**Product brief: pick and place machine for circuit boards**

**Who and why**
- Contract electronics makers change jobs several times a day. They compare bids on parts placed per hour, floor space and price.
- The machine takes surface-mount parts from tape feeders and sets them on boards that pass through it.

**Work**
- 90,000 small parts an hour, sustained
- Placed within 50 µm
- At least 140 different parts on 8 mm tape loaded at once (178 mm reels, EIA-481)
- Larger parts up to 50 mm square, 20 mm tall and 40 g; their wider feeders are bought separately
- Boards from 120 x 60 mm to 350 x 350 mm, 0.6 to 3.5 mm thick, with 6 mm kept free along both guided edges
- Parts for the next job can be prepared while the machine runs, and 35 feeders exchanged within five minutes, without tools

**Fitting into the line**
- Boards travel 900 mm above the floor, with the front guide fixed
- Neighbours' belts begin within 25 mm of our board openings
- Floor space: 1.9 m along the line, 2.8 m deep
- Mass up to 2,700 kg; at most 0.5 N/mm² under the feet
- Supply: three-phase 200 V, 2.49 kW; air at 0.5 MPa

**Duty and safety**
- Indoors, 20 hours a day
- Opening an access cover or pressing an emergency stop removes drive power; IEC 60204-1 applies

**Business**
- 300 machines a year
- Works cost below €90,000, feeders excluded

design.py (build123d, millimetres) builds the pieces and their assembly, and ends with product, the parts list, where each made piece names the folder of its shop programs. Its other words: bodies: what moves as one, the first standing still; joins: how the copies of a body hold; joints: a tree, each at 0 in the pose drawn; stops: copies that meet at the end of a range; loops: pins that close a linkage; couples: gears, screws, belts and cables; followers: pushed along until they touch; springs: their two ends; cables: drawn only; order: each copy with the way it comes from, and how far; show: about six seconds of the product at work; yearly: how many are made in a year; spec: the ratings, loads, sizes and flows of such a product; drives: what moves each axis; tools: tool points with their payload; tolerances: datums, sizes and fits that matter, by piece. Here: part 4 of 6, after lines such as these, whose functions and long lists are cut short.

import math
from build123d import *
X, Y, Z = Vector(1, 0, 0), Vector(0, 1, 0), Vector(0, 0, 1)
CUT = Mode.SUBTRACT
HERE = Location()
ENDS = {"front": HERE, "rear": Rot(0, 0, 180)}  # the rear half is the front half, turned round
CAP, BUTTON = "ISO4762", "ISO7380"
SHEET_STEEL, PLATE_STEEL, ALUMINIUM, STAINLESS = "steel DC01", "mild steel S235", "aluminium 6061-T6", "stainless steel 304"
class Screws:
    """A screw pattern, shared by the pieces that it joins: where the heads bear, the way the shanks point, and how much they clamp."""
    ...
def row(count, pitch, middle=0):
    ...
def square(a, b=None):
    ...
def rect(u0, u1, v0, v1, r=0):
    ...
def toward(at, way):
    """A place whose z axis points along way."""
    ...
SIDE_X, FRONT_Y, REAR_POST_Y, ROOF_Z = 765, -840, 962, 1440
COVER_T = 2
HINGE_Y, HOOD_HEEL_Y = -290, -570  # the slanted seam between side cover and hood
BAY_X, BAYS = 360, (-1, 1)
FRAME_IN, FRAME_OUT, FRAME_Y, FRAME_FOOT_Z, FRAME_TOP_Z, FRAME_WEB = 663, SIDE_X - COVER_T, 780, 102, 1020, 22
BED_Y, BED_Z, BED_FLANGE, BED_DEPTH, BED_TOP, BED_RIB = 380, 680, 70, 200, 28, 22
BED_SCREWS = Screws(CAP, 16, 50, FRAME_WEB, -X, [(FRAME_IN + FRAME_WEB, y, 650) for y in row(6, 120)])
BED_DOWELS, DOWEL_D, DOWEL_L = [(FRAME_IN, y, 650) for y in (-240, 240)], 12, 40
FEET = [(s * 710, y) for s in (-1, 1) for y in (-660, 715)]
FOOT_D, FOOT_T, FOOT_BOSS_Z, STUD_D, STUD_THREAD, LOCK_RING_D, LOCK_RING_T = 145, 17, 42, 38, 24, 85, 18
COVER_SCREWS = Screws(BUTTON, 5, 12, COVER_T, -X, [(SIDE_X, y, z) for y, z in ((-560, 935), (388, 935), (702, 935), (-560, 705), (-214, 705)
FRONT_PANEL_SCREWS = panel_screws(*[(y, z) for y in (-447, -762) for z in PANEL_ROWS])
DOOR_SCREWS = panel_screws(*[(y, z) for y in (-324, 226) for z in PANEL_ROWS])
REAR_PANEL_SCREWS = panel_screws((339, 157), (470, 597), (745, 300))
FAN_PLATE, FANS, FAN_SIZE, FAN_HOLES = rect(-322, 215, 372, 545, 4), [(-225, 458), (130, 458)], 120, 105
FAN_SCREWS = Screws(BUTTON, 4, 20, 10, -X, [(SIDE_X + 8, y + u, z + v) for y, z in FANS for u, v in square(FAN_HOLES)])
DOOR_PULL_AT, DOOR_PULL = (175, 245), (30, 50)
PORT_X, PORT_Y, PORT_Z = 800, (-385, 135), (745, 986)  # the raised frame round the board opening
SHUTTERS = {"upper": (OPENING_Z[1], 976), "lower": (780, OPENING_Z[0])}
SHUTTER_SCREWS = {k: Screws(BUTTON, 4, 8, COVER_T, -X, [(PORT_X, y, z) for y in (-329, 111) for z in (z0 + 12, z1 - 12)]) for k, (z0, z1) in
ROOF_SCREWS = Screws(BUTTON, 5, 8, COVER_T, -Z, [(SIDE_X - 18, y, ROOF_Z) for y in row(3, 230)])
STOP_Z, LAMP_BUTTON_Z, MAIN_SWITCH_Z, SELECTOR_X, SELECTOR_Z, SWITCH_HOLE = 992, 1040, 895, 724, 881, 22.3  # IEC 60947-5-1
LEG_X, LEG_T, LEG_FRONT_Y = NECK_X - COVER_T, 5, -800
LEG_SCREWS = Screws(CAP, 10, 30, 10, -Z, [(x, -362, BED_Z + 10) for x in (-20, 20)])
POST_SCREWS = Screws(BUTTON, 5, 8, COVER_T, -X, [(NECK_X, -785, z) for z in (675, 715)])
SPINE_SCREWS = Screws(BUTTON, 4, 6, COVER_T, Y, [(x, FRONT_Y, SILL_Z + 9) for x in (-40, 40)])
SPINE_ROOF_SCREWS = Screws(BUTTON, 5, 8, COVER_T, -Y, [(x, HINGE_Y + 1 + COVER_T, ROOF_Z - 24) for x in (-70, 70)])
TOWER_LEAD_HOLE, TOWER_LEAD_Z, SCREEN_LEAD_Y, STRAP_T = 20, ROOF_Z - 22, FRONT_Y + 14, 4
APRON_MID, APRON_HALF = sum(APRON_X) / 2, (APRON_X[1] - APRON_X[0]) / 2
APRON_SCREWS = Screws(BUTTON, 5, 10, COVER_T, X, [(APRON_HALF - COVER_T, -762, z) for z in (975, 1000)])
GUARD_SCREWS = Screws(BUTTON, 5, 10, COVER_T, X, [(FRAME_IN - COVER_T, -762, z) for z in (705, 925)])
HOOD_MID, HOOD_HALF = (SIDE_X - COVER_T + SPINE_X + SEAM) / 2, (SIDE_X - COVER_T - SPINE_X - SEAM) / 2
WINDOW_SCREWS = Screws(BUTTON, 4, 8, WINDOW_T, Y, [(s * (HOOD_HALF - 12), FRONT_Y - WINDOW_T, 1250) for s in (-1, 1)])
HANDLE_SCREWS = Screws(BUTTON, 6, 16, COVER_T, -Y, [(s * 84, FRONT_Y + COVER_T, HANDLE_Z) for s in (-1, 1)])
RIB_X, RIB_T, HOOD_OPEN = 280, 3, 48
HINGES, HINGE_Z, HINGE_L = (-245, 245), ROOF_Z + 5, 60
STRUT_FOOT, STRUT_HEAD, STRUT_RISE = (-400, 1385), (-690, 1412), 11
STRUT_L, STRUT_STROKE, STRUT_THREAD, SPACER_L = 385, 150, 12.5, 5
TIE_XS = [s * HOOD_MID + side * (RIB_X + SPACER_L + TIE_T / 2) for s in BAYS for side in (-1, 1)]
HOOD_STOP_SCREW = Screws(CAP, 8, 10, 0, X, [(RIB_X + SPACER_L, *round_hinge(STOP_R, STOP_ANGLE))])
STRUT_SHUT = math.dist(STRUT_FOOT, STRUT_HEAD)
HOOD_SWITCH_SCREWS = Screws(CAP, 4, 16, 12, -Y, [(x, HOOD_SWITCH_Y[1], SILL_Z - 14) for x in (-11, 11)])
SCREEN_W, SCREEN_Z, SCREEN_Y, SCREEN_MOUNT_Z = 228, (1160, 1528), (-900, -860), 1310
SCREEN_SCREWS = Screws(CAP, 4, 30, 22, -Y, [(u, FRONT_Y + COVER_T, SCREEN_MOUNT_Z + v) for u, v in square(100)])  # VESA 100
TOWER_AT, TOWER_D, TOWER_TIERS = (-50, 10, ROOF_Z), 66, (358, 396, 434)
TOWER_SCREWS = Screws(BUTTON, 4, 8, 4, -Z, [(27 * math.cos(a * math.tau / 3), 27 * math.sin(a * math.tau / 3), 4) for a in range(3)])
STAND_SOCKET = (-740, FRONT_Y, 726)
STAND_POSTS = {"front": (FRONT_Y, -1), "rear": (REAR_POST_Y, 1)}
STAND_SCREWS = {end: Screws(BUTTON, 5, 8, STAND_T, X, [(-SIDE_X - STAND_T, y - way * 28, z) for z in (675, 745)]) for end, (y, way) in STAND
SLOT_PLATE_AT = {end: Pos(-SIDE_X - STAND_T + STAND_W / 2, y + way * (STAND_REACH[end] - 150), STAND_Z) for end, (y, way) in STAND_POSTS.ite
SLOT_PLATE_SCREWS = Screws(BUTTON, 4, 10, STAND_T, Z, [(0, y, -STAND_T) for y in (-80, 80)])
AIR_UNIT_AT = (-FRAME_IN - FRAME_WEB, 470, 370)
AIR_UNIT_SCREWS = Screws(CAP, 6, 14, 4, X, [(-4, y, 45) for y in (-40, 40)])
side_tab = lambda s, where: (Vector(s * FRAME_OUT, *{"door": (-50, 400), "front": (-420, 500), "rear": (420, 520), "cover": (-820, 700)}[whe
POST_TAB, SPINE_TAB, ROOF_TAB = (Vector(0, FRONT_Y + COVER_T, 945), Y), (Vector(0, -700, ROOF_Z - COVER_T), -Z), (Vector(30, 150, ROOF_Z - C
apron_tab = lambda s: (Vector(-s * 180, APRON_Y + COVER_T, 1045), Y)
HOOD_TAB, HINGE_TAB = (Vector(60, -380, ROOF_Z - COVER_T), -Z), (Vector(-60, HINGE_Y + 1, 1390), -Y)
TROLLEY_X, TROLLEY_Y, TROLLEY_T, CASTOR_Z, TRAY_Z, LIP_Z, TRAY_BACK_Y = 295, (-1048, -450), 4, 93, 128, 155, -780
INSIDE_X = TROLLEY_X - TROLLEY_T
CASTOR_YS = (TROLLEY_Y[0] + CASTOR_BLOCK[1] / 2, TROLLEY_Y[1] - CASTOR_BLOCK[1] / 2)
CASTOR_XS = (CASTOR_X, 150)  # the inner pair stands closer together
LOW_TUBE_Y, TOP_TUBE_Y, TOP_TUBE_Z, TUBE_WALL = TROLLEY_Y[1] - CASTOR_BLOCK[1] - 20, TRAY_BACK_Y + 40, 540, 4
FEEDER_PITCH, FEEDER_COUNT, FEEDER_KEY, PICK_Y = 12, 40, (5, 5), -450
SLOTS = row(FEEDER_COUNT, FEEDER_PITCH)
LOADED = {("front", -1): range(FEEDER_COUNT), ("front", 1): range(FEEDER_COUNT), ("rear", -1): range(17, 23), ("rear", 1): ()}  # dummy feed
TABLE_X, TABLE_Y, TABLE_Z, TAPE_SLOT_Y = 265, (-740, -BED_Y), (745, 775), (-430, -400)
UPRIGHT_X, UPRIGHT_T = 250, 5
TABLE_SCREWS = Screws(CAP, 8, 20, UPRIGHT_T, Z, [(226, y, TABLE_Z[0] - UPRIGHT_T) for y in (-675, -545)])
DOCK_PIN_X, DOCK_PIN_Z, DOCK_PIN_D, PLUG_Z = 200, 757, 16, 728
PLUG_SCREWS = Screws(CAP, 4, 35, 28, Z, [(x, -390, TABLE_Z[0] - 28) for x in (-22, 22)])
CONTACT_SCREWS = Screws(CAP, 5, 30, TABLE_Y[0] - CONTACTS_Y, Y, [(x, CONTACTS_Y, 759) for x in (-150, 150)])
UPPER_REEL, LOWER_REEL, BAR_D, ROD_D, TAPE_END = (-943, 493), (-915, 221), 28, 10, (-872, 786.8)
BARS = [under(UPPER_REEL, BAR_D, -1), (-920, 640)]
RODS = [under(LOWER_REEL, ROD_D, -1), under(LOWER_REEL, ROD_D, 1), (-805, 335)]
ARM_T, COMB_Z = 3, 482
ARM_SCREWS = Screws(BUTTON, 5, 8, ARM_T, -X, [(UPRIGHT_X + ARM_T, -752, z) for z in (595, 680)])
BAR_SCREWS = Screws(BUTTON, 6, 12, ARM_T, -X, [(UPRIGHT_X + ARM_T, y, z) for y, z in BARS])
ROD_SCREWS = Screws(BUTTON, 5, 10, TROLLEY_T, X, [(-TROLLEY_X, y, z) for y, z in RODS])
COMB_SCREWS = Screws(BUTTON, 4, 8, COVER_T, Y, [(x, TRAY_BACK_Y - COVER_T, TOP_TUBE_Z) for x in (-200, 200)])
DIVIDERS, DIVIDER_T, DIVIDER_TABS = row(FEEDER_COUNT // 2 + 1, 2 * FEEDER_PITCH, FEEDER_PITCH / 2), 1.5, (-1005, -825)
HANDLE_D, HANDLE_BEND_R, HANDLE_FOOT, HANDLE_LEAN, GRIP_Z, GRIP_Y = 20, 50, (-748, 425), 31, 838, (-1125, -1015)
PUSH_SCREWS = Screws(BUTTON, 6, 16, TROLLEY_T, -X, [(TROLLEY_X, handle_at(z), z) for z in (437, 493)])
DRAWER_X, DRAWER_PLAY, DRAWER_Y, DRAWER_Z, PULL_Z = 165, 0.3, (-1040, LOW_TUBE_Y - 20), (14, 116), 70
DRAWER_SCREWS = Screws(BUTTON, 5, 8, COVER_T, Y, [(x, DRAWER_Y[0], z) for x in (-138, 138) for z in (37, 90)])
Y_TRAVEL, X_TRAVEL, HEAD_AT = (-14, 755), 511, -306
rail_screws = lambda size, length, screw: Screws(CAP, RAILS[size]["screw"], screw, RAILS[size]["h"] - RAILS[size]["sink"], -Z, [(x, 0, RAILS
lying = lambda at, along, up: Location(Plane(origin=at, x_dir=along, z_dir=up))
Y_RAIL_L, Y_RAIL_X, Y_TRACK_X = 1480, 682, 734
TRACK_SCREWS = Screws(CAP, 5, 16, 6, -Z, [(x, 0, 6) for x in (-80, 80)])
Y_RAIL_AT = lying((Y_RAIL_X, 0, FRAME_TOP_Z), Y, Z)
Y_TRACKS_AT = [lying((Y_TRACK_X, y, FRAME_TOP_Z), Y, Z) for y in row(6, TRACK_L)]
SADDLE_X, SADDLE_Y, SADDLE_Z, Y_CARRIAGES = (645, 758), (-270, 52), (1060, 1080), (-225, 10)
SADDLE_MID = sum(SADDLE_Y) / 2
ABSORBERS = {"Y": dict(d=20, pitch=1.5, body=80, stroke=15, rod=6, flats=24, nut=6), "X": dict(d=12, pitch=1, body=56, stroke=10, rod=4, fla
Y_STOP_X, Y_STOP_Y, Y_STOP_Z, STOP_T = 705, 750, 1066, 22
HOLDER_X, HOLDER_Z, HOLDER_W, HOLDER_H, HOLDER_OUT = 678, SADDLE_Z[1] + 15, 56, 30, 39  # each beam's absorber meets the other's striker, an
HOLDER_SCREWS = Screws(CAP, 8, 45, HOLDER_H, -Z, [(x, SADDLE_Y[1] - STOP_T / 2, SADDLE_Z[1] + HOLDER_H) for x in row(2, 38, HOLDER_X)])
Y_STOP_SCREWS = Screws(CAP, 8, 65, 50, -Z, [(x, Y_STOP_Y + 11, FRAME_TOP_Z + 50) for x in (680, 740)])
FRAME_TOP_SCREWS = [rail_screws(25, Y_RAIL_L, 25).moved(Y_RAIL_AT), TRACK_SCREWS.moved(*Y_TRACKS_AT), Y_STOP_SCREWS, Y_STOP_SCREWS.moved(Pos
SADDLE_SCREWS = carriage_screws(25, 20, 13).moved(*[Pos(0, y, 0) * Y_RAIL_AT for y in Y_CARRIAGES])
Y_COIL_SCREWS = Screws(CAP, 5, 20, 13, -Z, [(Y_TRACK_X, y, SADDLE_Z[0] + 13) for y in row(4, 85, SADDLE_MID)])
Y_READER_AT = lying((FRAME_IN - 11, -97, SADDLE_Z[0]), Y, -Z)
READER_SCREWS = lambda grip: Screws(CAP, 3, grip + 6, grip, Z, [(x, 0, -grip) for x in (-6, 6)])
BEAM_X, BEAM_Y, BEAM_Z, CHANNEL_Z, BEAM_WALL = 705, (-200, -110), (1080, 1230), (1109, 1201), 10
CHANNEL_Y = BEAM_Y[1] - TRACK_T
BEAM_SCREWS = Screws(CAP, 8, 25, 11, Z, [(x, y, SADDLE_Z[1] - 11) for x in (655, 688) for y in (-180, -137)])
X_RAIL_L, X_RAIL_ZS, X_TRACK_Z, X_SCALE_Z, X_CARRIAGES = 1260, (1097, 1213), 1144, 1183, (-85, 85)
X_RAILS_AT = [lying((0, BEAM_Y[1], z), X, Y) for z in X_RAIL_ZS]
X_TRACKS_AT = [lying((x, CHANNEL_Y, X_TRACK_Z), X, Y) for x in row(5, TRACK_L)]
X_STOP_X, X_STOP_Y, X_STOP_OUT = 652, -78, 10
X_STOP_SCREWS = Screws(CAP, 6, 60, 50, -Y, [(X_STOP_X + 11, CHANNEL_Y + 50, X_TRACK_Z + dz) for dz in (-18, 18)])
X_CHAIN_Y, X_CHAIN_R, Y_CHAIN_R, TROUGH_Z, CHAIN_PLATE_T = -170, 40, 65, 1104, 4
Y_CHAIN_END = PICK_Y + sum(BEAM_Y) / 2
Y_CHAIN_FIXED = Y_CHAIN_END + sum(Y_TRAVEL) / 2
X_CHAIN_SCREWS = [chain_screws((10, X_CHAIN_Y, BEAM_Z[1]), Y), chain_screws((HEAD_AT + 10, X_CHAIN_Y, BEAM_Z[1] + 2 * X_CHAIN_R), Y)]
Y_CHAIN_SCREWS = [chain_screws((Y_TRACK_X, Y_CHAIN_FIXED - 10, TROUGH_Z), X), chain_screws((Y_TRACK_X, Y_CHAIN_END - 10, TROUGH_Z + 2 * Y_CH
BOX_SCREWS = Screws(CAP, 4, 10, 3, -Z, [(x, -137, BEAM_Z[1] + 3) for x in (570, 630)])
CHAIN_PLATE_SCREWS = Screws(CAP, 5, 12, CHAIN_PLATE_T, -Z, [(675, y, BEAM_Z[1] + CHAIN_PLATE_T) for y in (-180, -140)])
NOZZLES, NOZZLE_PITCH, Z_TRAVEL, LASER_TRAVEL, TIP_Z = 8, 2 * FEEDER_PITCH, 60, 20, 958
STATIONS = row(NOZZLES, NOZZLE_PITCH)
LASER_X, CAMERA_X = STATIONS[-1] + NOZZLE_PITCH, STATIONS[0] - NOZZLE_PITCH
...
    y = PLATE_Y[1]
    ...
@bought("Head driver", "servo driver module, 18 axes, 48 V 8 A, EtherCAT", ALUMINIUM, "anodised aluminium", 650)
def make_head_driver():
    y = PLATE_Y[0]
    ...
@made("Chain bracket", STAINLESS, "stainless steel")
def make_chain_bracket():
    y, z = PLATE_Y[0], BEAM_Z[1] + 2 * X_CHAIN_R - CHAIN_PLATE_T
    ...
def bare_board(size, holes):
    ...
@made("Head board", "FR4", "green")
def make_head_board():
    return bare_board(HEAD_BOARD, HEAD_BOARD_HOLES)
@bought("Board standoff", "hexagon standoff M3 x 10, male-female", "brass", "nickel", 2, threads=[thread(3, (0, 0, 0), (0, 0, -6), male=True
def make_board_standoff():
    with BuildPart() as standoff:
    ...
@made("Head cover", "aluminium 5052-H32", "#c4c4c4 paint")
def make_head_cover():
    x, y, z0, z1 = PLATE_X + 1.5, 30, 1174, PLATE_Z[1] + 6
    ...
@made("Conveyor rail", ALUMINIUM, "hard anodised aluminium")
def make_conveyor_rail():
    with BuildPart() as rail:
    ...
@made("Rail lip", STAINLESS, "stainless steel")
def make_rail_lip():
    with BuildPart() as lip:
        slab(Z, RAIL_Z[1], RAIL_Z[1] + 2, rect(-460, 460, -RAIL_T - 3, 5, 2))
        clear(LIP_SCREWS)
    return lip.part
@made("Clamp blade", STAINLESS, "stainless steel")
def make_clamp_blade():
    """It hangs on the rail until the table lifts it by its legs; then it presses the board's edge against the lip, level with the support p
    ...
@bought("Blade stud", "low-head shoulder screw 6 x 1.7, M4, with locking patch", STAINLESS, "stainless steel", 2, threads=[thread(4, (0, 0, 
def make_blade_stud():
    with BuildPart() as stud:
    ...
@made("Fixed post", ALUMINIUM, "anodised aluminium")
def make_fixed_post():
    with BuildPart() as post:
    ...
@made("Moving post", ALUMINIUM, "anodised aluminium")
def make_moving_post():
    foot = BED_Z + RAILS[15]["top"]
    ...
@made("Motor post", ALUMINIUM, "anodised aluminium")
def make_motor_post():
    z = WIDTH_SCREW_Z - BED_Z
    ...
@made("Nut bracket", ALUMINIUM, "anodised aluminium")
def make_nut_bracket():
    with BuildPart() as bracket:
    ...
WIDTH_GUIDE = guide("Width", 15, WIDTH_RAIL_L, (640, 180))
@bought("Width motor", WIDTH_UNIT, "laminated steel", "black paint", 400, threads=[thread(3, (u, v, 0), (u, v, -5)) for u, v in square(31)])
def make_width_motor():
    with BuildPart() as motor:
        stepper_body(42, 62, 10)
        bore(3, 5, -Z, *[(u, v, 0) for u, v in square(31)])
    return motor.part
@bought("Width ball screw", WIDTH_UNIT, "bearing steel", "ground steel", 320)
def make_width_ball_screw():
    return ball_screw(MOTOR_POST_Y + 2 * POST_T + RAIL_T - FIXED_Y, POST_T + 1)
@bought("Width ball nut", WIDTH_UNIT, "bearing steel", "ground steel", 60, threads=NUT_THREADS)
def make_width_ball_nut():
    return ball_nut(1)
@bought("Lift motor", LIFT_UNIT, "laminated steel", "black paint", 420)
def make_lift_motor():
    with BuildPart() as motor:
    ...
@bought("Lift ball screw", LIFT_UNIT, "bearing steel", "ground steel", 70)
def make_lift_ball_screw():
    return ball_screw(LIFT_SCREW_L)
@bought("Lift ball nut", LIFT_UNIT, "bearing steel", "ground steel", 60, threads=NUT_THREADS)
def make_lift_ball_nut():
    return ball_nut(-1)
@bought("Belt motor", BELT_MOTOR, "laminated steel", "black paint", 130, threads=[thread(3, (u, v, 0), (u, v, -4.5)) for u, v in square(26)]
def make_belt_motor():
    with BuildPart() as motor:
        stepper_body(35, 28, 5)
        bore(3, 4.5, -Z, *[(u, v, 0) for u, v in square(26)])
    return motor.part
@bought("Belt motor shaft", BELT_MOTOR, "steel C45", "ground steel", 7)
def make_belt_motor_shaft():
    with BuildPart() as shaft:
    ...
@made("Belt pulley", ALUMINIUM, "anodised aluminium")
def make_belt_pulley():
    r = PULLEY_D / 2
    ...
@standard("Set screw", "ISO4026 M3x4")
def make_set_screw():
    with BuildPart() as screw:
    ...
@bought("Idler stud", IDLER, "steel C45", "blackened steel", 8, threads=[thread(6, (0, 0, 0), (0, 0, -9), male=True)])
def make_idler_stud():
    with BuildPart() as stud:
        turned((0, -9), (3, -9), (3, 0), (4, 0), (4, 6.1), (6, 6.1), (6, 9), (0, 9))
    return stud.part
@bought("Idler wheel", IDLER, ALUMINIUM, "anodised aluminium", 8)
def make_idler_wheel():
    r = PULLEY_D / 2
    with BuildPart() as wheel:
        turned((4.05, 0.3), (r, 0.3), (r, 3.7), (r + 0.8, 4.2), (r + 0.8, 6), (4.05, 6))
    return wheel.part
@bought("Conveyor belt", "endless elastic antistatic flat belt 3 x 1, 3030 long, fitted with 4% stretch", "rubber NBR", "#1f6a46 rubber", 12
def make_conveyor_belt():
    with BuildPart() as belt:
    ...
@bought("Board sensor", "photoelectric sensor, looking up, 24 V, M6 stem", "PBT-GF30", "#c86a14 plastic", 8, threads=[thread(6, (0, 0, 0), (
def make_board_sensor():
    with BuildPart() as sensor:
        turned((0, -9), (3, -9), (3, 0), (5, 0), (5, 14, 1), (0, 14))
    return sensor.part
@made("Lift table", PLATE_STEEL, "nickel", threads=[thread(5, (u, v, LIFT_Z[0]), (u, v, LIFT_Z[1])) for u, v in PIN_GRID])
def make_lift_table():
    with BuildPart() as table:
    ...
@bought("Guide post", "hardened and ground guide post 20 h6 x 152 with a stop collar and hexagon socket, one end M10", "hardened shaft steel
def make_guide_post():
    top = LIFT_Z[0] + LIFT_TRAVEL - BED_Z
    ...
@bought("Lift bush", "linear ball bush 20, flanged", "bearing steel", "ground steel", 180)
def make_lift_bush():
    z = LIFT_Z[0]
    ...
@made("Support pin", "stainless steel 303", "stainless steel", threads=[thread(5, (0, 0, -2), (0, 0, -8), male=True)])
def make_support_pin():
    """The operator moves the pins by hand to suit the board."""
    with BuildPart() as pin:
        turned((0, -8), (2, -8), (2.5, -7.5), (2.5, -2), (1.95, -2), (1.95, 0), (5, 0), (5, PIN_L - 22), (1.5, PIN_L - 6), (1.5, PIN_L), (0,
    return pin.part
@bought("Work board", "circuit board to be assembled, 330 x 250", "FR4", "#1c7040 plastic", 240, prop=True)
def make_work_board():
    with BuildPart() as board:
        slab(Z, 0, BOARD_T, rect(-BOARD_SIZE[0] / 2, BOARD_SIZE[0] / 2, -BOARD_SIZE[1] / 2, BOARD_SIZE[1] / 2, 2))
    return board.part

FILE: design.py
# ======================================================================== docks
@made("Dock", ALUMINIUM, "hard anodised aluminium")
def make_dock():
    with BuildPart() as dock:
        slab(Y, *DOCK_Y, rect(-TABLE_X, TABLE_X, BED_Z, DOCK_Z, 2))
        bore(DOCK_PIN_D + 0.3, 30, Y, *[(s * DOCK_PIN_X, DOCK_Y[0], DOCK_PIN_Z) for s in (-1, 1)])
        bore(24, 30, Y, (0, DOCK_Y[0], PLUG_Z))
        bore(8.2, DOCK_Z - DOCK_PIN_Z, -Z, (DOCK_PIN_X, DOCK_MID, DOCK_Z))
        clear(DOCK_SCREWS, sunk=11)
        tap(LOCK_SCREWS, CUTTER_SCREWS)
        tapped(6, 12, -Z, *[(x, DOCK_MID, DOCK_Z) for x in PILLARS])
    return dock.part


@bought("Dock socket", "docking socket, 24 poles, 24 V 10 A, with seating switch, M24", "PBT-GF30", "black plastic", 45, threads=[thread(24, (0, 0, 0), (0, 0, 30), male=True)])
def make_dock_socket():
    with BuildPart() as socket:
        turned((0, -5), (15, -5), (15, 0), (12, 0), (12, 30), (9.3, 30), (9.3, 9), (0, 9))
    return socket.part


LOCK = "compact air cylinder 16 x 10, double acting, with an extended plain rod"


@bought("Lock cylinder", LOCK, "aluminium 6063-T6", "anodised aluminium", 70)
def make_lock_cylinder():
    with BuildPart() as body:
        slab(Z, DOCK_Z, DOCK_Z + LOCK_L, rect(DOCK_PIN_X - 14.5, DOCK_PIN_X + 14.5, DOCK_MID - 14.5, DOCK_MID + 14.5, 3))
        bore(8.1, 22, Z, (DOCK_PIN_X, DOCK_MID, DOCK_Z))
        clear(LOCK_SCREWS)
    return body.part


@bought("Lock rod", LOCK, "stainless steel 303", "ground steel", 20)
def make_lock_rod():
    with BuildPart() as piston:
        turned((0, DOCK_PIN_Z + 5.2), (3.5, DOCK_PIN_Z + 5.2), (4, DOCK_PIN_Z + 5.7), (4, DOCK_Z + 22 - LOCK_STROKE), (0, DOCK_Z + 22 - LOCK_STROKE), at=Pos(DOCK_PIN_X, DOCK_MID, 0))
    return piston.part


@bought("Tape cutter", "air-driven tape cutter 500, spring return, guarded, with hardened blades", "steel", "blackened steel", 4200)
def make_tape_cutter():
    with BuildPart() as cutter:
        block(-TABLE_X, TABLE_X, DOCK_Y[0] - 56, DOCK_Y[0], BED_Z + 2, BED_Z + 32)
        slab(X, -TABLE_X + 20, TABLE_X - 20, [(TAPE_SLOT_Y[0], BED_Z + 32), (TAPE_SLOT_Y[1], BED_Z + 32), (-411, BED_Z + 16), (-411, BED_Z + 2), (-419, BED_Z + 2), (-419, BED_Z + 16)], mode=CUT)
        clear(CUTTER_SCREWS)
    return cutter.part


@bought("Pillar", f"hexagon standoff M6 x {PILLAR_L}, male-female", "steel", "nickel", 75, threads=[thread(6, (0, 0, 0), (0, 0, -10), male=True), thread(6, (0, 0, PILLAR_L), (0, 0, PILLAR_L - 14))])
def make_pillar():
    with BuildPart() as pillar:
        with BuildSketch():
            RegularPolygon(5, 6, major_radius=False)
        extrude(amount=PILLAR_L)
        rod(6, 10, -Z, (0, 0, 0))
        bore(6, 14, -Z, (0, 0, PILLAR_L))
    return pillar.part


def nozzle_comb(low, high, slot):
    r = slot / 2
    slab(Z, low, high, rect(-RACK_X, RACK_X, *DOCK_Y, 3))
    slab(Z, low, high, *[[(x - r, DOCK_Y[1]), (x - r, DOCK_MID - r, r), (x + r, DOCK_MID - r, r), (x + r, DOCK_Y[1])] for x in STATIONS], mode=CUT)
    clear(PILLAR_SCREWS(RACK_T + COVER_T))


@made("Nozzle changer", ALUMINIUM, "anodised aluminium")
def make_nozzle_changer():
    """The head slides a nozzle in from the side and lets it down into its dip; as the spindle rises, the keeper strips it off."""
    top = RACK_Z + RACK_T
    with BuildPart() as rack:
        nozzle_comb(RACK_Z, top, TIPS["Large"][0] + 1)
        block(STATIONS[0] - 10, STATIONS[-1] + 10, *DOCK_Y, top - RACK_STEP, top, mode=CUT)
        bore(COLLAR_D + 0.5, RACK_DIP, -Z, *[(x, DOCK_MID, top - RACK_STEP) for x in STATIONS])
    return rack.part


@made("Nozzle keeper", STAINLESS, "stainless steel")
def make_nozzle_keeper():
    with BuildPart() as keeper:
        nozzle_comb(RACK_Z + RACK_T, RACK_Z + RACK_T + COVER_T, 11)
    return keeper.part


@made("Reject box", STAINLESS, "stainless steel")
def make_reject_box():
    x, z, y0, y1 = RACK_X, RACK_Z, DOCK_Y[0] - 20, DOCK_Y[1] + 5
    with BuildPart() as box:
        bent(2, Z, on(Z, z, rect(-x, x, y0, y1)), *[flange((s * x, y0 + 4.5, z), (s * x, y1 - 4.5, z), Z, 16) for s in (-1, 1)], *[flange((-x + 4.5, y, z), (x - 4.5, y, z), Z, 16) for y in (y0, y1)])
        clear(PILLAR_SCREWS(2))
    return box.part


@bought("Up camera", "part camera with lens and ring light, 24 V", ALUMINIUM, "black anodised aluminium", 1100, threads=threads(UP_CAMERA_SCREWS))
def make_up_camera():
    z = BED_Z + 10
    with BuildPart() as camera:
        slab(Z, z, z + 70, rect(-30, 30, PICK_Y - 30, PICK_Y + 30, 4))
        turned((0, z + 70), (22, z + 70), (22, 830), (58, 862), (58, 888), (53, 888), (53, 864), (18, 834), (0, 834), at=Pos(0, PICK_Y, 0))
        sockets(UP_CAMERA_SCREWS)
    return camera.part


# ======================================================================== electrical bay
@made("Bay tray", PLATE_STEEL, "zinc steel")
def make_bay_tray():
    x, y = FRAME_IN, BAY_Y
    with BuildPart() as tray:
        bent(BAY_T, -Z, on(Z, BAY_Z, rect(-x, x, -y, y)), *[flange((s * x, -y + 10, BAY_Z), (s * x, y - 10, BAY_Z), -Z, 45) for s in (-1, 1)],
             *[flange((-x + 10, s * y, BAY_Z), (x - 10, s * y, BAY_Z), Z, BAY_WALL_Z - BAY_Z) for s in (-1, 1)])
        for s in (-1, 1):
            slab(Y, s * y, s * (y + BAY_T), CABLE_WINDOW, *[rect(u * SERVICE_X[0], u * SERVICE_X[1], *SERVICE_Z, 12) for u in (-1, 1)], mode=CUT)
            clear(BAY_SCREWS.side(s))
        tap(*[SERVICE_SCREWS.moved(*[end * Pos(s * sum(SERVICE_X) / 2, 0, 0) for s in BAYS]) for end in ENDS.values()], through=BAY_T)
        tap(*[unit_screws(name).moved(*[Pos(u, v, BAY_Z) for u, v in spots]) for name, (_, spots) in UNITS.items()], through=BAY_T)
        bore(3, BAY_T, -Z, *[(IO_BOARD_AT * Pos(u, v, -STANDOFF_L)).position for u, v in square(*IO_BOARD_HOLES)])
    return tray.part


@made("Service cover", SHEET_STEEL, "zinc steel")
def make_service_cover():
    """It comes off once its trolley is rolled out."""
    x = (SERVICE_X[1] - SERVICE_X[0]) / 2 + 20
    with BuildPart() as cover:
        slab(Y, -BAY_Y - BAY_T - COVER_T, -BAY_Y - BAY_T, rect(-x, x, SERVICE_Z[0] - 15, SERVICE_Z[1] + 15, 6))
        clear(SERVICE_SCREWS)
    return cover.part


@bought("Edge guard", "edge protection strip for 4 mm sheet, 283 long", "rubber EPDM", "black rubber", 8)
def make_edge_guard():
    (x0, z0, r), _, (x1, z1, _), _ = CABLE_WINDOW
    ring = lambda by: rect(x0 - by, x1 + by, z0 - by, z1 + by, r + by)
    with BuildPart() as guard:
        slab(Y, -BAY_Y - BAY_T - 1.5, -BAY_Y - BAY_T, ring(3))
        slab(Y, -BAY_Y - BAY_T, -BAY_Y, ring(0))
        slab(Y, -BAY_Y, -BAY_Y + 1.5, ring(0.7))
        slab(Y, -BAY_Y - BAY_T - 1.5, -BAY_Y + 1.5, ring(-2), mode=CUT)
    return guard.part


def boxed(name, fins=0):
    w, d, h = UNITS[name][0]
    with BuildPart() as case:
        slab(Z, 0, h, rect(-w / 2, w / 2, -d / 2, d / 2, 2))
        slab(Z, 0, 3, rect(-10, 10, -d / 2 - 16, d / 2 + 16, 3))
        if fins:
            slab(Z, h, h - 6, *[rect(-w / 2 + 6, w / 2 - 6, v - 2, v + 2) for v in row(fins, d / (fins + 3))], mode=CUT)
        clear(unit_screws(name))
    return case.part


@bought("Servo amplifier", "servo amplifier for a linear motor, three-phase 200 V, 5 A lasting, 15 A peak, safe torque off, dynamic brake", "PC-ABS V0", "#34383c plastic", 1700)
def make_servo_amplifier():
    return boxed("Servo amplifier", 6)


@bought("Supply 24 V", "enclosed power supply 24 V 600 W, input 200 V", "aluminium 5052-H32", "aluminium", 1300)
def make_supply_24():
    return boxed("Supply 24 V", 6)


@bought("Supply 48 V", "enclosed power supply 48 V 600 W, input 200 V", "aluminium 5052-H32", "aluminium", 1300)
def make_supply_48():
    return boxed("Supply 48 V", 6)


@bought("Breaker", "circuit breaker, three poles, 16 A, with earth terminal", "PA6 V0", "#dcdcdc plastic", 380)
def make_breaker():
    return boxed("Breaker")


@bought("Earth bar", "earth bar, 24 terminals", "brass", "brass", 180)
def make_earth_bar():
    return boxed("Earth bar")


@bought("Fuse block", "fuse block, six ways, for 24 V and 48 V: 4 A, 4 A, 10 A, 10 A, 8 A and 8 A", "PA6 V0", "#dcdcdc plastic", 150)
def make_fuse_block():
    return boxed("Fuse block")


@bought("Mains filter", "three-phase mains filter 250 V 16 A", "steel", "zinc steel", 900)
def make_mains_filter():
    return boxed("Mains filter")


@bought("Contactor", "safety contactor, three poles, 18 A, coil 24 V", "PA6 V0", "#505458 plastic", 500)
def make_contactor():
    return boxed("Contactor")


@bought("Safety relay", "two-channel safety relay 24 V, eight inputs, four contacts 8 A, manual reset", "PA6 V0", "#e0c020 plastic", 200)
def make_safety_relay():
    return boxed("Safety relay")


@bought("Computer", "industrial computer with motion controller, vision and stepper drivers, 24 V 120 W", "steel", "#60646a paint", 7500)
def make_computer():
    return boxed("Computer", 8)


@bought("Vacuum pump", "dry vacuum pump 200 V 200 W, 100 L/min, with thermal cut-out", "aluminium A380", "#4a5a6a paint", 8500)
def make_vacuum_pump():
    w, d, h = UNITS["Vacuum pump"][0]
    with BuildPart() as pump:
        slab(Z, 0, 3, rect(-60, 60, -d / 2 - 16, d / 2 + 16, 4))
        block(-50, 50, -40, 40, 3, 30)
        rod(d - 20, w, X, (-w / 2, 0, d / 2))
        slab(Z, d / 2, h, *[rect(s * 62, s * 122, -40, 40, 8) for s in (-1, 1)])
        clear(unit_screws("Vacuum pump"))
    return pump.part


@bought("Valve island", "valve island, four bistable 5/2 valves for the locks and four 3/2 valves for the cutters, 24 V", "PBT-GF30", "#c8c8c8 plastic", 800)
def make_valve_island():
    return boxed("Valve island")


@made("Interface board", "FR4", "green")
def make_interface_board():
    return bare_board(IO_BOARD, IO_BOARD_HOLES)


@bought("Gland nut", "lock nut M25 x 1.5 for a cable gland", "PA6", "black plastic", 4, threads=[thread(25, (0, 0, -COVER_T), (0, 0, -9), pitch=1.5)])
def make_gland_nut():
    with BuildPart() as nut:
        with BuildSketch(Plane.XY.offset(-COVER_T)):
            RegularPolygon(16, 6, major_radius=False)
            Circle(12.5, mode=CUT)
        extrude(amount=-7)
    return nut.part

@bought("Mains gland", "cable gland M25 x 1.5", "PA6", "black plastic", 20, threads=[thread(25, (0, 0, -COVER_T), (0, 0, -11), True, 1.5)])
def make_mains_gland():
    with BuildPart() as gland:
        turned((7, -11), (12.5, -11), (12.5, 0), (16, 0), (16, 6), (14, 8), (14, 26, 5), (7, 26))
    return gland.part


# ======================================================================== where the copies go, and in which order
PLACES, BODIES, ORDER = {}, {"base": []}, []
JOINS, JOINTS, COUPLES, FOLLOWERS, LOOPS, STOPS, SPRINGS, DRIVES, TOOLS, CABLES = ([] for _ in range(10))


class Bench:
    """Puts copies into a sub-assembly: its place in the machine, the body that they belong to, and its steps of assembly."""

    def __init__(self, frame=HERE, body="base", steps=ORDER):
        self.frame, self.body, self.steps = frame, body, steps

    def at(self, place=HERE, body=None):
        return Bench(self.frame * place, body or self.body, self.steps)

    def point(self, p):
        return [round(v, 3) for v in (self.frame * Pos(p)).position]

    def way(self, v):
        return [round(c, 5) + 0 for c in (self.frame * Pos(v)).position - self.frame.position]

    def copy(self, name, place=HERE, body=None):
        PLACES.setdefault(name, []).append(self.frame * place)
        BODIES.setdefault(body or self.body, []).append(f"{name}-{len(PLACES[name])}")
        return f"{name}-{len(PLACES[name])}"

    def step(self, copies, way, travel, **more):
        moves = {"path": [self.way(move) for move in way]} if isinstance(way, list) else {"from": self.way(way), "travel": travel}
        self.steps.append({"put": list(copies), **moves, **more})
        return copies

    def put(self, name, place=HERE, way=Z, travel=60, body=None):
        return self.step([self.copy(name, place, body)], way, travel)[0]

    def several(self, name, places, way=Z, travel=60):
        return self.step([self.copy(name, place) for place in places], way, travel)

    def unit(self, names, place=HERE, way=Z, travel=60, bodies=None):
        """The parts of one bought unit go in together."""
        return self.step([self.copy(name, place, body) for name, body in zip(names, bodies or [None] * len(names))], way, travel)

    def screw(self, *patterns, sunk=0):
        for s in patterns:
            name = f"Cap screw M{s.d}x{s.length}, thread lock" if s.kind == CAP else f"Button screw M{s.d}x{s.length}"
            PIECES[name] = {"bought": f"{s.kind} M{s.d}x{s.length}", **({"finish": "zinc steel"} if s.kind == BUTTON else {})}
            screws = self.several(name, [toward(p, -s.way) for p in s.heads], -s.way, s.length + sunk + 2)
        return screws

    def nuts(self, sheet, *patterns):
        """Presses the nuts for these screws into the back of a cover sheet."""
        for s in patterns:
            join("press", sheet, *self.several(f"Clinch nut M{s.d}", [toward(p + s.way * (s.grip + COVER_T), s.way) for p in s.heads], s.way, 3))

    def earth(self, sheet, *tabs):
        """Spot-welds earth tabs (foot, way) to a sheet; they are masked when it is coated."""
        for foot, way in tabs:
            join("weld", self.put("Earth tab", toward(foot, way), way, 5), sheet)

    def aside(self):
        """A group that is built on its own bench, to be brought in later."""
        return Bench(self.frame, self.body, [])

    def bring(self, group, label, way=Z, travel=200, **more):
        self.steps.append({"group": label, "steps": group.steps})
        self.step(["@" + label], way, travel, **more)

    def via(self, *corners):
        """Corners of a cable's way, fixed to this body."""
        return [(self.body, Vector(self.point(p))) for p in corners]

    def joint(self, name, kind, parent, at, axis, span=None, **more):
        JOINTS.append({"name": name, "type": kind, "on": parent, "moves": name, "at": self.point(at), "axis": self.way(axis), **({"range": list(span)} if span else {}), **more})


def join(how, first, *others):
    JOINS.extend([first, other, how] for other in others)


def copies(name, piece):
    return [place * piece for place in PLACES[name]]


machine = Bench()


def build_base():
    """Bed, side frames and feet."""
    bed = machine.put("Bed")
    for s, name in ((-1, "Left side frame"), (1, "Right side frame")):
        join("press", bed, *machine.several("Bed dowel", [toward((s * (x - DOWEL_L / 2), y, z), X * s) for x, y, z in BED_DOWELS], X * s, 30))
        machine.put(name, way=X * s)
        machine.screw(BED_SCREWS.side(s))
    for x, y in FEET:
        leg = machine.at(Pos(x, y, 0))
        leg.put("Lock ring", Pos(0, 0, FRAME_FOOT_Z - LOCK_RING_T), -Z, 20)
        stud = leg.put("Levelling stud", way=-Z, travel=60)
        join("rests", stud, leg.put("Foot", way=-Z, travel=25))


def panel_place(x, y, z, way):
    return Location(Plane(origin=(x, y, z), x_dir=Z.cross(way), z_dir=way))


def build_centre_posts():
    for end, turn in ENDS.items():
        half = machine.at(turn)
        leg = half.aside()
        plate, front = leg.put("Leg plate"), leg.put("Leg front", way=-Y)
        for place, way in ((HERE, X), (Pos(LEG_T - 2 * LEG_X, 0, 0), -X)):
            join("weld", leg.put("Leg side", place, way), plate, front)
        half.bring(leg, f"{end} leg", -Y, 300)
        half.screw(LEG_SCREWS)
        half.put("Up camera", travel=60)
        half.screw(UP_CAMERA_SCREWS)
        post = half.aside()
        face = post.put("Centre post")
        join("weld", face, post.put("Post strap", way=Y))  # spot welds
        post.earth(face, POST_TAB)
        post.nuts(face, *[APRON_SCREWS.side(-s).moved(Pos(s * APRON_MID, 0, 0)) for s in BAYS])
        at = lambda z: panel_place(0, FRONT_Y, z, -Y)
        post.unit(["Emergency stop plate", "Emergency stop button"], at(STOP_Z), -Y)
        post.put("Start button", at(LAMP_BUTTON_Z), -Y)
        post.put("Main switch" if end == "front" else "Hole plug", at(MAIN_SWITCH_Z), -Y)
        post.several("Contact block", [at(STOP_Z), at(LAMP_BUTTON_Z)], Y)
        post.put("Main switch block" if end == "front" else "Ring nut", at(MAIN_SWITCH_Z), Y)
        half.bring(post, f"{end} centre post", -Y, 100)
        half.screw(POST_SCREWS, POST_SCREWS.side(-1))
        for s in BAYS:
            half.put("Left bay guard" if s < 0 else "Right bay guard", way=-Y)
            half.screw(GUARD_SCREWS.side(s))
            bay = half.at(Pos(s * APRON_MID, 0, 0))
            apron = bay.aside()
            NAMED[end, s, "apron"] = sheet = apron.put("Apron")
            join("weld", sheet, apron.put("Switch strap", way=Y))  # spot welds
            apron.earth(sheet, apron_tab(s))
            apron.put("Hood switch", way=Y)
            apron.screw(HOOD_SWITCH_SCREWS)
            bay.bring(apron, f"{end} apron {s + 2}", -Y, 100)
            bay.screw(APRON_SCREWS, APRON_SCREWS.side(-1))


def build_side(s):
    hand, out = "Left" if s < 0 else "Right", X * s
    across = lambda x, t: HERE if s > 0 else Pos(-2 * x - t, 0, 0)  # flat plates serve both sides
    if s < 0:
        air = machine.at(Pos(AIR_UNIT_AT))
        air.step([air.copy("Air unit"), *[air.copy("Air unit bowl", Pos(-38, y, 0)) for y in (0, 85)]], out, 100)
        air.screw(AIR_UNIT_SCREWS)
    panel = machine.aside()
    sheet = panel.put(f"{hand} front panel")
    join("weld", sheet, panel.put("Panel stiffener", across(SIDE_X, COVER_T), out))  # spot welds
    panel.earth(sheet, side_tab(s, "front"))
    rear = panel.put(f"{hand} rear panel", way=Y)
    join("weld", sheet, rear)
    panel.earth(rear, side_tab(s, "rear"))
    for name, way in (("Mains gland", Y), ("Gland nut", -Y)) if s > 0 else ():
        panel.put(name, panel_place(*MAINS_INLET, Y), way)
    machine.bring(panel, f"{hand} panels", out, 120)
    door = machine.aside()
    sheet = door.put("Door", across(FRAME_OUT, COVER_T))
    door.earth(sheet, side_tab(s, "door"))
    door.put("Fan plate", across(SIDE_X, COVER_T), out)
    door.several("Fan", [panel_place(s * FRAME_OUT, y, z, out) for y, z in FANS], -out)
    door.several("Fan guard", [panel_place(s * (SIDE_X + COVER_T), y, z, out) for y, z in FANS], out)
    door.screw(FAN_SCREWS.side(s))
    join("snap", door.put("Door pull", Pos(s * SIDE_X, *DOOR_PULL_AT) * Rot(0, 0, 90 * s), out, 25), sheet)
    machine.bring(door, f"{hand} door", out, 60)
    machine.screw(FRONT_PANEL_SCREWS.side(s), REAR_PANEL_SCREWS.side(s), DOOR_SCREWS.side(s))
    cover = machine.aside()
    sheet = cover.put(f"{hand} side cover")
    cover.nuts(sheet, ROOF_SCREWS.side(s), *(STAND_SCREWS.values() if s < 0 else ()))
    cover.earth(sheet, side_tab(s, "cover"))
    frame, chain_side = cover.aside(), cover.at(ENDS["front" if s > 0 else "rear"])
    port = frame.put(f"{hand} port frame")
    frame.nuts(port, *[p.side(s) for p in SHUTTER_SCREWS.values()])
    cover.bring(frame, f"{hand} port", out, 60)
    trough = chain_side.put("Chain trough", way=-X)
    chain_side.nuts(trough, Y_CHAIN_SCREWS[0])
    join("weld", sheet, port, trough)
    for which in SHUTTERS:
        cover.put(f"{which.capitalize()} shutter", across(PORT_X - COVER_T, COVER_T), out)
        cover.screw(SHUTTER_SCREWS[which].side(s))
    cover.unit(["Selector body", "Selector knob"], panel_place(s * SELECTOR_X, FRONT_Y, SELECTOR_Z, -Y), -Y)
    cover.put("Contact block", panel_place(s * SELECTOR_X, FRONT_Y, SELECTOR_Z, -Y), Y)
    for name, way in (("Stand socket", -Y), ("Ring nut", Y)) if s < 0 else ():
        cover.put(name, panel_place(*STAND_SOCKET, -Y), way)
    machine.bring(cover, f"{hand} cover", [Y * -40, out * 120])
    machine.screw(COVER_SCREWS.side(s))
    for end in ENDS if s < 0 else ():
        machine.put(f"{end.capitalize()} set-up stand", way=[out * 2, Y * (120 * STAND_POSTS[end][1])])
        machine.screw(STAND_SCREWS[end])
        machine.put("Slot plate", SLOT_PLATE_AT[end])
        machine.screw(SLOT_PLATE_SCREWS.moved(SLOT_PLATE_AT[end]))


def build_roof():
    """Roof, spines and hoods are put together on a stand and lifted on as one."""
    roof = machine.aside()
    top = roof.put("Roof")
    roof.nuts(top, TOWER_SCREWS.moved(Pos(TOWER_AT)))
    join("weld", top, *roof.several("Roof tie", [Pos(x, 0, 0) for x in TIE_XS], -Z))
    roof.earth(top, ROOF_TAB)
    for end, turn in ENDS.items():
        roof.at(turn).earth(top, *[(HINGE_TAB[0] + X * (s * HOOD_MID), HINGE_TAB[1]) for s in BAYS])
        for s in BAYS:
            NAMED[end, s, "leaves"] = roof.at(turn).several("Hinge roof leaf", [Pos(s * HOOD_MID + x, 0, 0) for x in HINGES], Z, 20)
            join("weld", top, *NAMED[end, s, "leaves"])  # all that is welded is powder coated as a whole
    tower = roof.at(Pos(TOWER_AT))
    join("press", top, tower.put("Tower grommet", Pos(0, 0, -COVER_T), -Z, 10))
    rise = TOWER_TIERS[1] - TOWER_TIERS[0]
    tower.step([tower.copy("Tower pole"), tower.copy("Tower base"), *[tower.copy("Tower ring", Pos(0, 0, z)) for z in (*TOWER_TIERS, TOWER_TIERS[-1] + rise)],
                *[tower.copy("Tower lamp" if k else "Tower green lamp", Pos(0, 0, z)) for k, z in enumerate(TOWER_TIERS)]], Z, 30)
    tower.screw(TOWER_SCREWS)
    for end, turn in ENDS.items():
        half = roof.at(turn)
        spine = half.aside()
        shell = spine.put("Spine")
        spine.nuts(shell, SPINE_ROOF_SCREWS)
        spine.earth(shell, SPINE_TAB)
        join("weld", shell, *spine.several("Hood rib", [Pos(s * 95 - RIB_T / 2, 0, 0) for s in (-1, 1)], [Vector(0, 2, -5), -Z * 60]))
        if end == "front":
            join("press", shell, spine.put("Screen grommet", toward((0, FRONT_Y, SCREEN_MOUNT_Z), -Y), -Y, 8))
            join("glue", shell, spine.put("Cable clamp", way=Y))
            spine.put("Screen mount", way=-Y)
            join("glue", *spine.unit(["Screen", "Screen glass"], way=-Y))
            spine.screw(SCREEN_SCREWS)
        half.bring(spine, f"{end} spine", -Y, 600)
        half.screw(SPINE_ROOF_SCREWS)
        if end == "rear":
            join("press", top, half.put("Roof grommet", toward((0, HINGE_Y + 1 + COVER_T, TOWER_LEAD_Z), -Y), Y, 10))
        for s in BAYS:
            build_hood(half, end, s)
    machine.bring(roof, "roof", Z, 400)
    machine.screw(ROOF_SCREWS, ROOF_SCREWS.side(-1), *[SPINE_SCREWS.moved(turn) for turn in ENDS.values()])


def bay_name(end, s):
    return f"{end} {'left' if (s < 0) == (end == 'front') else 'right'}"


def build_hood(half, end, s):
    name = f"{bay_name(end, s)} hood"
    bay = half.at(Pos(s * HOOD_MID, 0, 0))
    hood = bay.at(body=name).aside()
    shell = hood.put("Hood shell")
    hood.nuts(shell, WINDOW_SCREWS)
    join("weld", shell, *hood.several("Hinge hood leaf", [Pos(x, 0, 0) for x in HINGES], Z, 20))
    hood.earth(shell, HOOD_TAB)
    ribs = hood.several("Hood rib", [Pos(side * (RIB_X + RIB_T / 2) - RIB_T / 2, 0, 0) for side in (-1, 1)], [Vector(0, 5, -5), Y * 60])
    join("weld", shell, *ribs)
    join("weld", shell, hood.put("Hood side", Pos(s * (HOOD_HALF + COVER_T / 2) - COVER_T / 2, 0, 0), X * s))
    hood.put("Window", way=-Y)
    hood.put("Hood handle", way=-Y)
    hood.screw(WINDOW_SCREWS, HANDLE_SCREWS)
    bay.bring(hood, name, [-Y * 8, Z * 400])
    for x, leaf in zip(HINGES, NAMED[end, s, "leaves"]):
        join("press", leaf, bay.put("Hinge pin", Pos(x, 0, 0), X, HINGE_L + 5))  # driven out, it lets the hood come off
    bay.joint(name, "hinge", "base", (0, HINGE_Y, HINGE_Z), -X, (0, HOOD_OPEN))
    hinge = JOINTS[-1]
    STOPS.append({"joint": name, "at": 0, "between": [shell, NAMED[end, s, "apron"]]})
    STOPS.append({"joint": name, "at": HOOD_OPEN, "between": [ribs[1], bay.screw(HOOD_STOP_SCREW.side(-1), HOOD_STOP_SCREW, sunk=40)[0]]})
    for side in (-1, 1):
        tube, piston = f"{name} strut {side + 2}", f"{name} strut rod {side + 2}"
        foot, head = Vector(side * RIB_X, *STRUT_FOOT), Vector(side * RIB_X, *STRUT_HEAD)
        strut = bay.at(Location(Plane(origin=head, x_dir=foot - head, z_dir=X * -side)))
        strut.put("Strut spacer", Pos(STRUT_SHUT, 0, 0), Z, 10)
        pair = strut.step([strut.copy("Gas spring stud", body=name), strut.copy("Gas spring tube", body=tube), strut.copy("Gas spring rod", body=piston), strut.copy("Gas spring stud", Pos(STRUT_SHUT, 0, 0))], Z, 20)[1:3]
        strut.put("Strut nut", toward((0, 0, -RIB_T), -Z), -Z, 10, name)
        strut.joint(tube, "hinge", name, (0, 0, STRUT_RISE), Z)
        strut.joint(piston, "slide", tube, (STRUT_SHUT, 0, STRUT_RISE), X, (STRUT_L - STRUT_STROKE - STRUT_SHUT, STRUT_L - STRUT_SHUT))
        LOOPS.append({"between": [piston, "base"], "at": strut.point((STRUT_SHUT, 0, STRUT_RISE)), "axis": strut.way(Z)})
    hinge["holds_by"] = pair  # its weight keeps it shut; from some 10 degrees on the gas springs lift it


def build_trolley(end, s):
    name = f"{bay_name(end, s)} trolley"
    bay = machine.at(ENDS[end] * Pos(s * BAY_X, 0, 0))
    cart = bay.at(body=name).aside()
    tray = cart.put("Reel tray")
    low, top = cart.put("Low tube", Pos(0, LOW_TUBE_Y, CASTOR_Z + 20)), cart.put("Top tube", Pos(0, TOP_TUBE_Y, TOP_TUBE_Z))
    for side, hand in ((-1, "Left"), (1, "Right")):
        turn = Rot(0, 0, 90 - 90 * side)
        plate = cart.put(f"{hand} trolley side", way=X * side)
        outer, inner = cart.several("Castor block", [Pos(side * x, y, 0) * turn for x, y in zip(CASTOR_XS, CASTOR_YS)], -Z)
        join("weld", plate, tray, low, top, outer)
        join("weld", low, inner)
        join("weld", top, cart.put(f"{hand} table upright"))
        join("weld", tray, cart.put("Drawer runner", Pos(0, sum(DRAWER_Y) / 2, 0) * turn, -Z))
    join("weld", low, cart.put("Scrap chute", way=Y))
    for side in (-1, 1):
        for x, y in zip(CASTOR_XS, CASTOR_YS):
            cart.unit(["Castor fork", "Castor wheel", "Castor tyre"], Pos(side * x, y, 0) * ENDS[end], -Z, 30)
        x = side * (INSIDE_X - HANDLE_D / 2)
        lean = Z.rotate(Axis.X, HANDLE_LEAN)
        join("press", cart.put("Trolley handle", Pos(x, 0, 0), lean, 200), cart.put("Grip", toward((x, GRIP_Y[0], GRIP_Z), Y), -Y, 110))
        cart.screw(PUSH_SCREWS.side(side))
    cart.several("Divider", [Pos(x, 0, 0) for x in DIVIDERS], Z, 30)
    rods = cart.several("Reel rod", [Pos(0, y, z) for y, z in RODS], X, 2 * TROLLEY_X)
    cart.screw(ROD_SCREWS)
    comb = cart.put("Reel comb", way=-Y)
    cart.screw(COMB_SCREWS)
    for side in (-1, 1):
        cart.put("Reel arm", HERE if side > 0 else Pos(-2 * UPRIGHT_X - ARM_T, 0, 0))
        cart.screw(ARM_SCREWS.side(side))
    bar = cart.several("Reel bar", [Pos(0, y, z) for y, z in BARS], -Y)[0]
    cart.screw(BAR_SCREWS, BAR_SCREWS.side(-1))
    table = cart.put("Feeder table")
    cart.screw(TABLE_SCREWS, TABLE_SCREWS.side(-1))
    cart.several("Dock pin", [toward((side * DOCK_PIN_X, TABLE_Y[1], DOCK_PIN_Z), Y) for side in (-1, 1)], Y, 25)
    cart.put("Trolley plug", way=Y)
    cart.put("Contact rail", way=-Y)
    cart.screw(PLUG_SCREWS, CONTACT_SCREWS)
    for tier, (reel, strip, seats) in enumerate(((LOWER_REEL, "Lower tape", rods[:2]), (UPPER_REEL, "Upper tape", (bar, comb)))):
        for k in LOADED[end, s]:
            if k % 2 != tier:
                join("rests", cart.unit(["Reel", strip], Pos(SLOTS[k], *reel), [Vector(0, -20, 40), Vector(0, -150, 60)])[0], *seats)
    for k in LOADED[end, s]:
        join("clamp", table, cart.unit(["Feeder", "Feeder cover"], Pos(SLOTS[k], 0, 0), Z, 20)[0])
    if end == "rear":
        join("clamp", table, *cart.several("Dummy feeder", [Pos(side * SLOTS[8], 0, 0) for side in (-1, 1)], Z, 20))
    if not LOADED[end, s]:
        join("clamp", table, cart.put("Narrow dummy feeder", travel=20))
    box = cart.at(body=f"{name} drawer").aside()
    drawer, front = box.put("Drawer"), box.put("Drawer front", way=-Y)
    box.nuts(drawer, DRAWER_SCREWS)
    box.screw(DRAWER_SCREWS)
    join("snap", box.put("Drawer pull", Pos(0, DRAWER_Y[0], PULL_Z), -Y, 25), front)
    cart.bring(box, f"{name} drawer", -Y, 520)
    bay.bring(cart, name, -Y, 700, aside={NAMED[end, s, "lock rod"]: [0, 0, LOCK_STROKE]})
    bay.joint(name, "slide", "base", (0, TABLE_Y[1], DOCK_PIN_Z), -Y, (0, 650), comes_out=True, after={NAMED[end, s, "lock"]: LOCK_STROKE})
    bay.joint(f"{name} drawer", "slide", name, (0, DRAWER_Y[0], DRAWER_Z[0]), -Y, (0, 500), comes_out=True)
    STOPS.extend([{"joint": name, "at": 0, "between": [table, NAMED[end, s, "dock"]]}, {"joint": f"{name} drawer", "at": 0, "between": [drawer, low]}])


def mount_board(bench, name, holes):
    bench.several("Board standoff", [Pos(u, v, -STANDOFF_L) for u, v in square(*holes)], Z, 10)
    bench.put(name, travel=20)
    bench.screw(board_screws(holes))


def build_y_axes():
    for s in (-1, 1):
        side = machine.at(ENDS["front" if s > 0 else "rear"])
        NAMED[s, "rail"] = side.put("Y rail", Y_RAIL_AT)
        NAMED[s, "track"] = [side.put("Magnet track", at) for at in Y_TRACKS_AT]
        side.screw(*FRAME_TOP_SCREWS[:2])
        join("glue", f"{'Right' if s > 0 else 'Left'} side frame-1", side.put("Y scale", lying((FRAME_IN, 0, FRAME_TOP_Z - 14), Y, -X), -X))


def build_z_station(head, end, k, x):
    """Rail, carriage and slide of one nozzle, or of the laser sensor."""
    name = f"{end} z{k + 1}" if k < NOZZLES else f"{end} laser"
    station = head.at(Pos(x, 0, 0))
    moving = station.at(body=name)
    station.put("Z rail", Z_RAIL_AT, Y)
    station.screw(Z_RAIL_SCREWS)
    moving.put("Z carriage", Z_CARRIAGE_AT, -Z, 90)
    if k < NOZZLES:
        NAMED[name, "slide"] = moving.put("Z slide", way=Y)
    else:
        moving.put("Z carriage", LASER_CARRIAGE_AT, -Z, 50)
        NAMED[name, "slide"] = moving.put("Laser slide", way=Y)
        moving.screw(LASER_LEG_SCREWS)
    moving.screw(SLIDE_SCREWS)
    station.joint(name, "slide", head.body, (0, SCREW_Y, ARM_Z[1]), Z, (-(Z_TRAVEL if k < NOZZLES else LASER_TRAVEL), 0))
    return name, station, moving


def build_head(gantry, end):
    head = gantry.at(Pos(HEAD_AT, 0, 0), f"{end} x").aside()
    head.put("Head plate")
    head.several("X carriage", [Pos(x, 0, 0) * at for at in X_RAILS_AT for x in X_CARRIAGES], -Y)
    head.screw(X_CARRIAGE_SCREWS)
    head.put("Motor shelf", way=Y)
    head.screw(SHELF_SCREWS)
    NAMED[end, "x coil"] = head.put("X motor coil", way=-Y)
    head.put("X encoder head", X_READER_AT, -Y)
    head.screw(READER_SCREWS(10).moved(X_READER_AT), X_COIL_SCREWS)
    stations = [build_z_station(head, end, k, x) for k, x in enumerate((*STATIONS, LASER_X))]
    for name, station, moving in stations:
        motor, screw, nut = station.unit(["Z motor", "Z ball screw", "Z ball nut"], travel=170, bodies=[None, name + " screw", name])
        station.screw(Z_MOTOR_SCREWS)
        join("glue", NAMED[name, "slide"], nut)
        station.joint(name + " screw", "hinge", head.body, (0, SCREW_Y, SHELF_Z[1]), Z)
        COUPLES.append({"follows": name + " screw", "drive": name, "ratio": -360 / Z_LEAD, "between": [screw, nut], "unit": True})
        DRIVES.append({"joint": name, "by": [motor, screw], "rated": 35, "peak": 100, "speed": 200 if name.endswith("laser") else 800})
    guides = head.aside()
    join("press", guides.put("Guide block"), *guides.several("Spindle bush", [Pos(x, 0, GUIDE_Z[0]) for x in STATIONS], Z, 15),
         *guides.several("Screw bush", [Pos(x, SCREW_Y, GUIDE_Z[0]) for x in (*STATIONS, LASER_X)], Z, 15))
    guides.put("Mark camera", Pos(CAMERA_X, 0, GUIDE_Z[0]), -Z, 20)
    for x, (name, _, _) in zip((*STATIONS, LASER_X), stations):
        seat = guides.at(Pos(x, SPRING_Y, GUIDE_Z[1]))
        seat.put("Spring rod", travel=15)
        spring = seat.put("Laser spring" if x == LASER_X else "Return spring", travel=SPRING_ROD_L + 5)
        SPRINGS.append({"copy": spring, "from": [head.body, seat.point((0, 0, 0))], "to": [name, seat.point((0, 0, SPRING_L))]})
    head.bring(guides, f"{end} guide block", -Z, SPRING_ROD_L + 15)
    head.screw(GUIDE_SCREWS)
    for k, (name, station, moving) in enumerate(stations[:NOZZLES]):
        theta = f"{end} theta{k + 1}"
        by = moving.unit(["Theta motor", "Theta rotor"], way=[Z * 24, Y * 60], bodies=[None, theta])
        moving.screw(THETA_SCREWS)
        spindle = station.at(body=theta)
        spindle.put("Spindle", Pos(0, 0, SPINDLE_Z[0]), -Z, 110)  # thread lock also seals it in the rotor
        ring, tip = spindle.put("Nozzle O-ring", Pos(0, 0, SPINDLE_Z[0] + 5), -Z, 10), spindle.put("Chip nozzle", Pos(0, 0, TIP_Z), -Z, 15)
        join("press", tip, ring)
        station.joint(theta, "hinge", name, (0, 0, ARM_Z[1]), Z)
        DRIVES.append({"joint": theta, "by": by, "rated": 0.03, "peak": 0.09, "speed": 9000})
        TOOLS.append({"on": tip, "at": station.point((0, 0, TIP_Z)), "payload_kg": 0.05})  # for the heaviest part the head takes a large nozzle from the changer
    laser = stations[-1][2]
    laser.put("Laser hanger", way=Y)
    laser.screw(Screws(CAP, 2.5, 16, 10, -Z, [p + Z * 6 for p in THETA_SCREWS.heads]))
    head.put("Laser sensor", way=-Z, body=laser.body)
    head.at(body=laser.body).screw(LASER_SCREWS, LASER_FOOT_SCREWS)
    head.put("Vacuum valves", way=Y)
    head.put("Head driver", way=-Y)
    head.put("Chain bracket", way=-Y)
    head.screw(VALVE_SCREWS, DRIVER_SCREWS, CHAIN_BRACKET_SCREWS)
    mount_board(head.at(HEAD_BOARD_AT), "Head board", HEAD_BOARD_HOLES)
    head.put("Head cover", way=Y, travel=130)
    head.screw(HEAD_COVER_SCREWS, HEAD_COVER_SCREWS.side(-1))
    return head


def fit_absorber(bench, axis, front, way, nut_at, nut_way):
    """Screws an absorber into its block from behind; its lock nut bears on the block at nut_at, on the side that nut_way points to."""
    bench.put(f"{axis} absorber", toward(front, way), -way, ABSORBERS[axis]["body"])
    bench.put(f"{axis} absorber nut", toward(nut_at, nut_way), nut_way, ABSORBERS[axis]["body"])


def build_gantry(end):
    place = machine.at(ENDS[end] * Pos(0, PICK_Y, 0), f"{end} y")
    gantry = place.aside()
    beam = gantry.put("Beam")
    gantry.several("X rail", X_RAILS_AT, Y)
    tracks = [gantry.put("Magnet track", at, Y) for at in X_TRACKS_AT]
    gantry.screw(rail_screws(15, X_RAIL_L, 16).moved(*X_RAILS_AT), TRACK_SCREWS.moved(*X_TRACKS_AT))
    join("glue", beam, gantry.put("X scale", lying((0, CHANNEL_Y, X_SCALE_Z), X, Y), Y))
    gantry.bring(build_head(gantry, end), f"{end} head", -X, BEAM_X + HEAD_AT + PLATE_X + 20)
    coils = {}
    for s, hand in ((-1, "Left"), (1, "Right")):
        place.several("Y carriage", [Pos(s * Y_RAIL_X - Y_RAIL_X, y, 0) * Y_RAIL_AT for y in Y_CARRIAGES], -Y, 360)
        gantry.put(f"{hand} saddle", way=-Z)
        gantry.screw(BEAM_SCREWS.side(s))
        coils[s] = gantry.put("Y motor coil", Pos(s * Y_TRACK_X, 0, 0), -Z)
        gantry.put("Y encoder head", Pos((s - 1) * Y_READER_AT.position.X, 0, 0) * Y_READER_AT, -Z)
        gantry.screw(Y_COIL_SCREWS.side(s), READER_SCREWS(14).moved(Y_READER_AT).side(s))
    place.bring(gantry, f"{end} gantry", Z, 200)
    for s in (-1, 1):
        place.screw(SADDLE_SCREWS.side(s))
        place.put("X stop", Pos((s - 1) * (X_STOP_X + 11), 0, 0), Y)
        place.screw(X_STOP_SCREWS.side(s), sunk=7)
        fit_absorber(place, "X", (s * (X_STOP_X - X_STOP_OUT), X_STOP_Y, X_TRACK_Z), X * -s, (s * (X_STOP_X + STOP_T), X_STOP_Y, X_TRACK_Z), X * s)
    place.put("Absorber holder")
    place.put("Striker block", Pos(-2 * HOLDER_X, 0, 0))
    place.screw(HOLDER_SCREWS, HOLDER_SCREWS.side(-1))
    fit_absorber(place, "Y", (HOLDER_X, SADDLE_Y[1] + HOLDER_OUT, HOLDER_Z), Y, (HOLDER_X, SADDLE_Y[1], HOLDER_Z), Y)
    half = machine.at(ENDS[end])
    for s, shift in ((-1, ENDS["rear"]), (1, Pos(0, -2 * Y_STOP_Y - STOP_T, 0))):
        stop = half.aside()
        stop.put("Y stop", shift)
        fit_absorber(stop, "Y", (s * Y_STOP_X, -Y_STOP_Y, Y_STOP_Z), Y, (s * Y_STOP_X, -Y_STOP_Y - STOP_T, Y_STOP_Z), -Y)
        half.bring(stop, f"{end} stop {s + 2}", Z, 70)
        half.screw(Y_STOP_SCREWS.moved(shift), sunk=12)
    place.put("Chain plate")
    place.screw(CHAIN_PLATE_SCREWS)
    place.put("Junction box")
    place.screw(BOX_SCREWS)
    for body, x, rise, screws in zip("yx", (0, HEAD_AT), (0, 2 * X_CHAIN_R), X_CHAIN_SCREWS):
        place.put("Chain end", lying((x, X_CHAIN_Y, BEAM_Z[1] + rise), -X, Z), body=f"{end} {body}")
        place.at(body=f"{end} {body}").screw(screws)
    place.joint(f"{end} y", "slide", "base", (0, SADDLE_MID, SADDLE_Z[0]), Y, Y_TRAVEL)
    place.joint(f"{end} x", "slide", f"{end} y", (HEAD_AT, PLATE_Y[0], X_TRACK_Z), X, (-X_TRAVEL - HEAD_AT, X_TRAVEL - HEAD_AT))
    # One of the beam's two coils is named; the forces are those of both
    DRIVES.append({"joint": f"{end} y", "by": [NAMED[1, "track"][0 if end == "front" else -1], coils[1 if end == "front" else -1]], "rated": 680, "peak": 2000, "speed": 2000})
    DRIVES.append({"joint": f"{end} x", "by": [tracks[1], NAMED[end, "x coil"]], "rated": 190, "peak": 560, "speed": 2000})


def hang_y_chain(end):
    half = machine.at(ENDS[end])
    for body, y, rise, screws in zip(("base", f"{end} y"), (Y_CHAIN_FIXED, Y_CHAIN_END), (0, 2 * Y_CHAIN_R), Y_CHAIN_SCREWS):
        half.put("Chain end", lying((Y_TRACK_X, y, TROUGH_Z + rise), Y, Z), body=body)
        half.at(body=body).screw(screws)

def build_bay():
    bay = machine.aside()
    tray = bay.put("Bay tray")
    for end in ENDS.values():
        join("press", tray, bay.at(end).put("Edge guard", way=-Y, travel=10))
    for name, (_, spots) in UNITS.items():
        places = [Pos(u, v, BAY_Z) for u, v in spots]
        bay.several(name, places, Z, 330)
        bay.screw(unit_screws(name).moved(*places))
    mount_board(bay.at(IO_BOARD_AT), "Interface board", IO_BOARD_HOLES)
    machine.bring(bay, "electrical bay", -Y, 1150)
    machine.screw(BAY_SCREWS, BAY_SCREWS.side(-1))
    for end in ENDS.values():
        places = [Pos(s * sum(SERVICE_X) / 2, 0, 0) for s in BAYS]
        machine.at(end).several("Service cover", places, -Y)
        machine.at(end).screw(SERVICE_SCREWS.moved(*places))
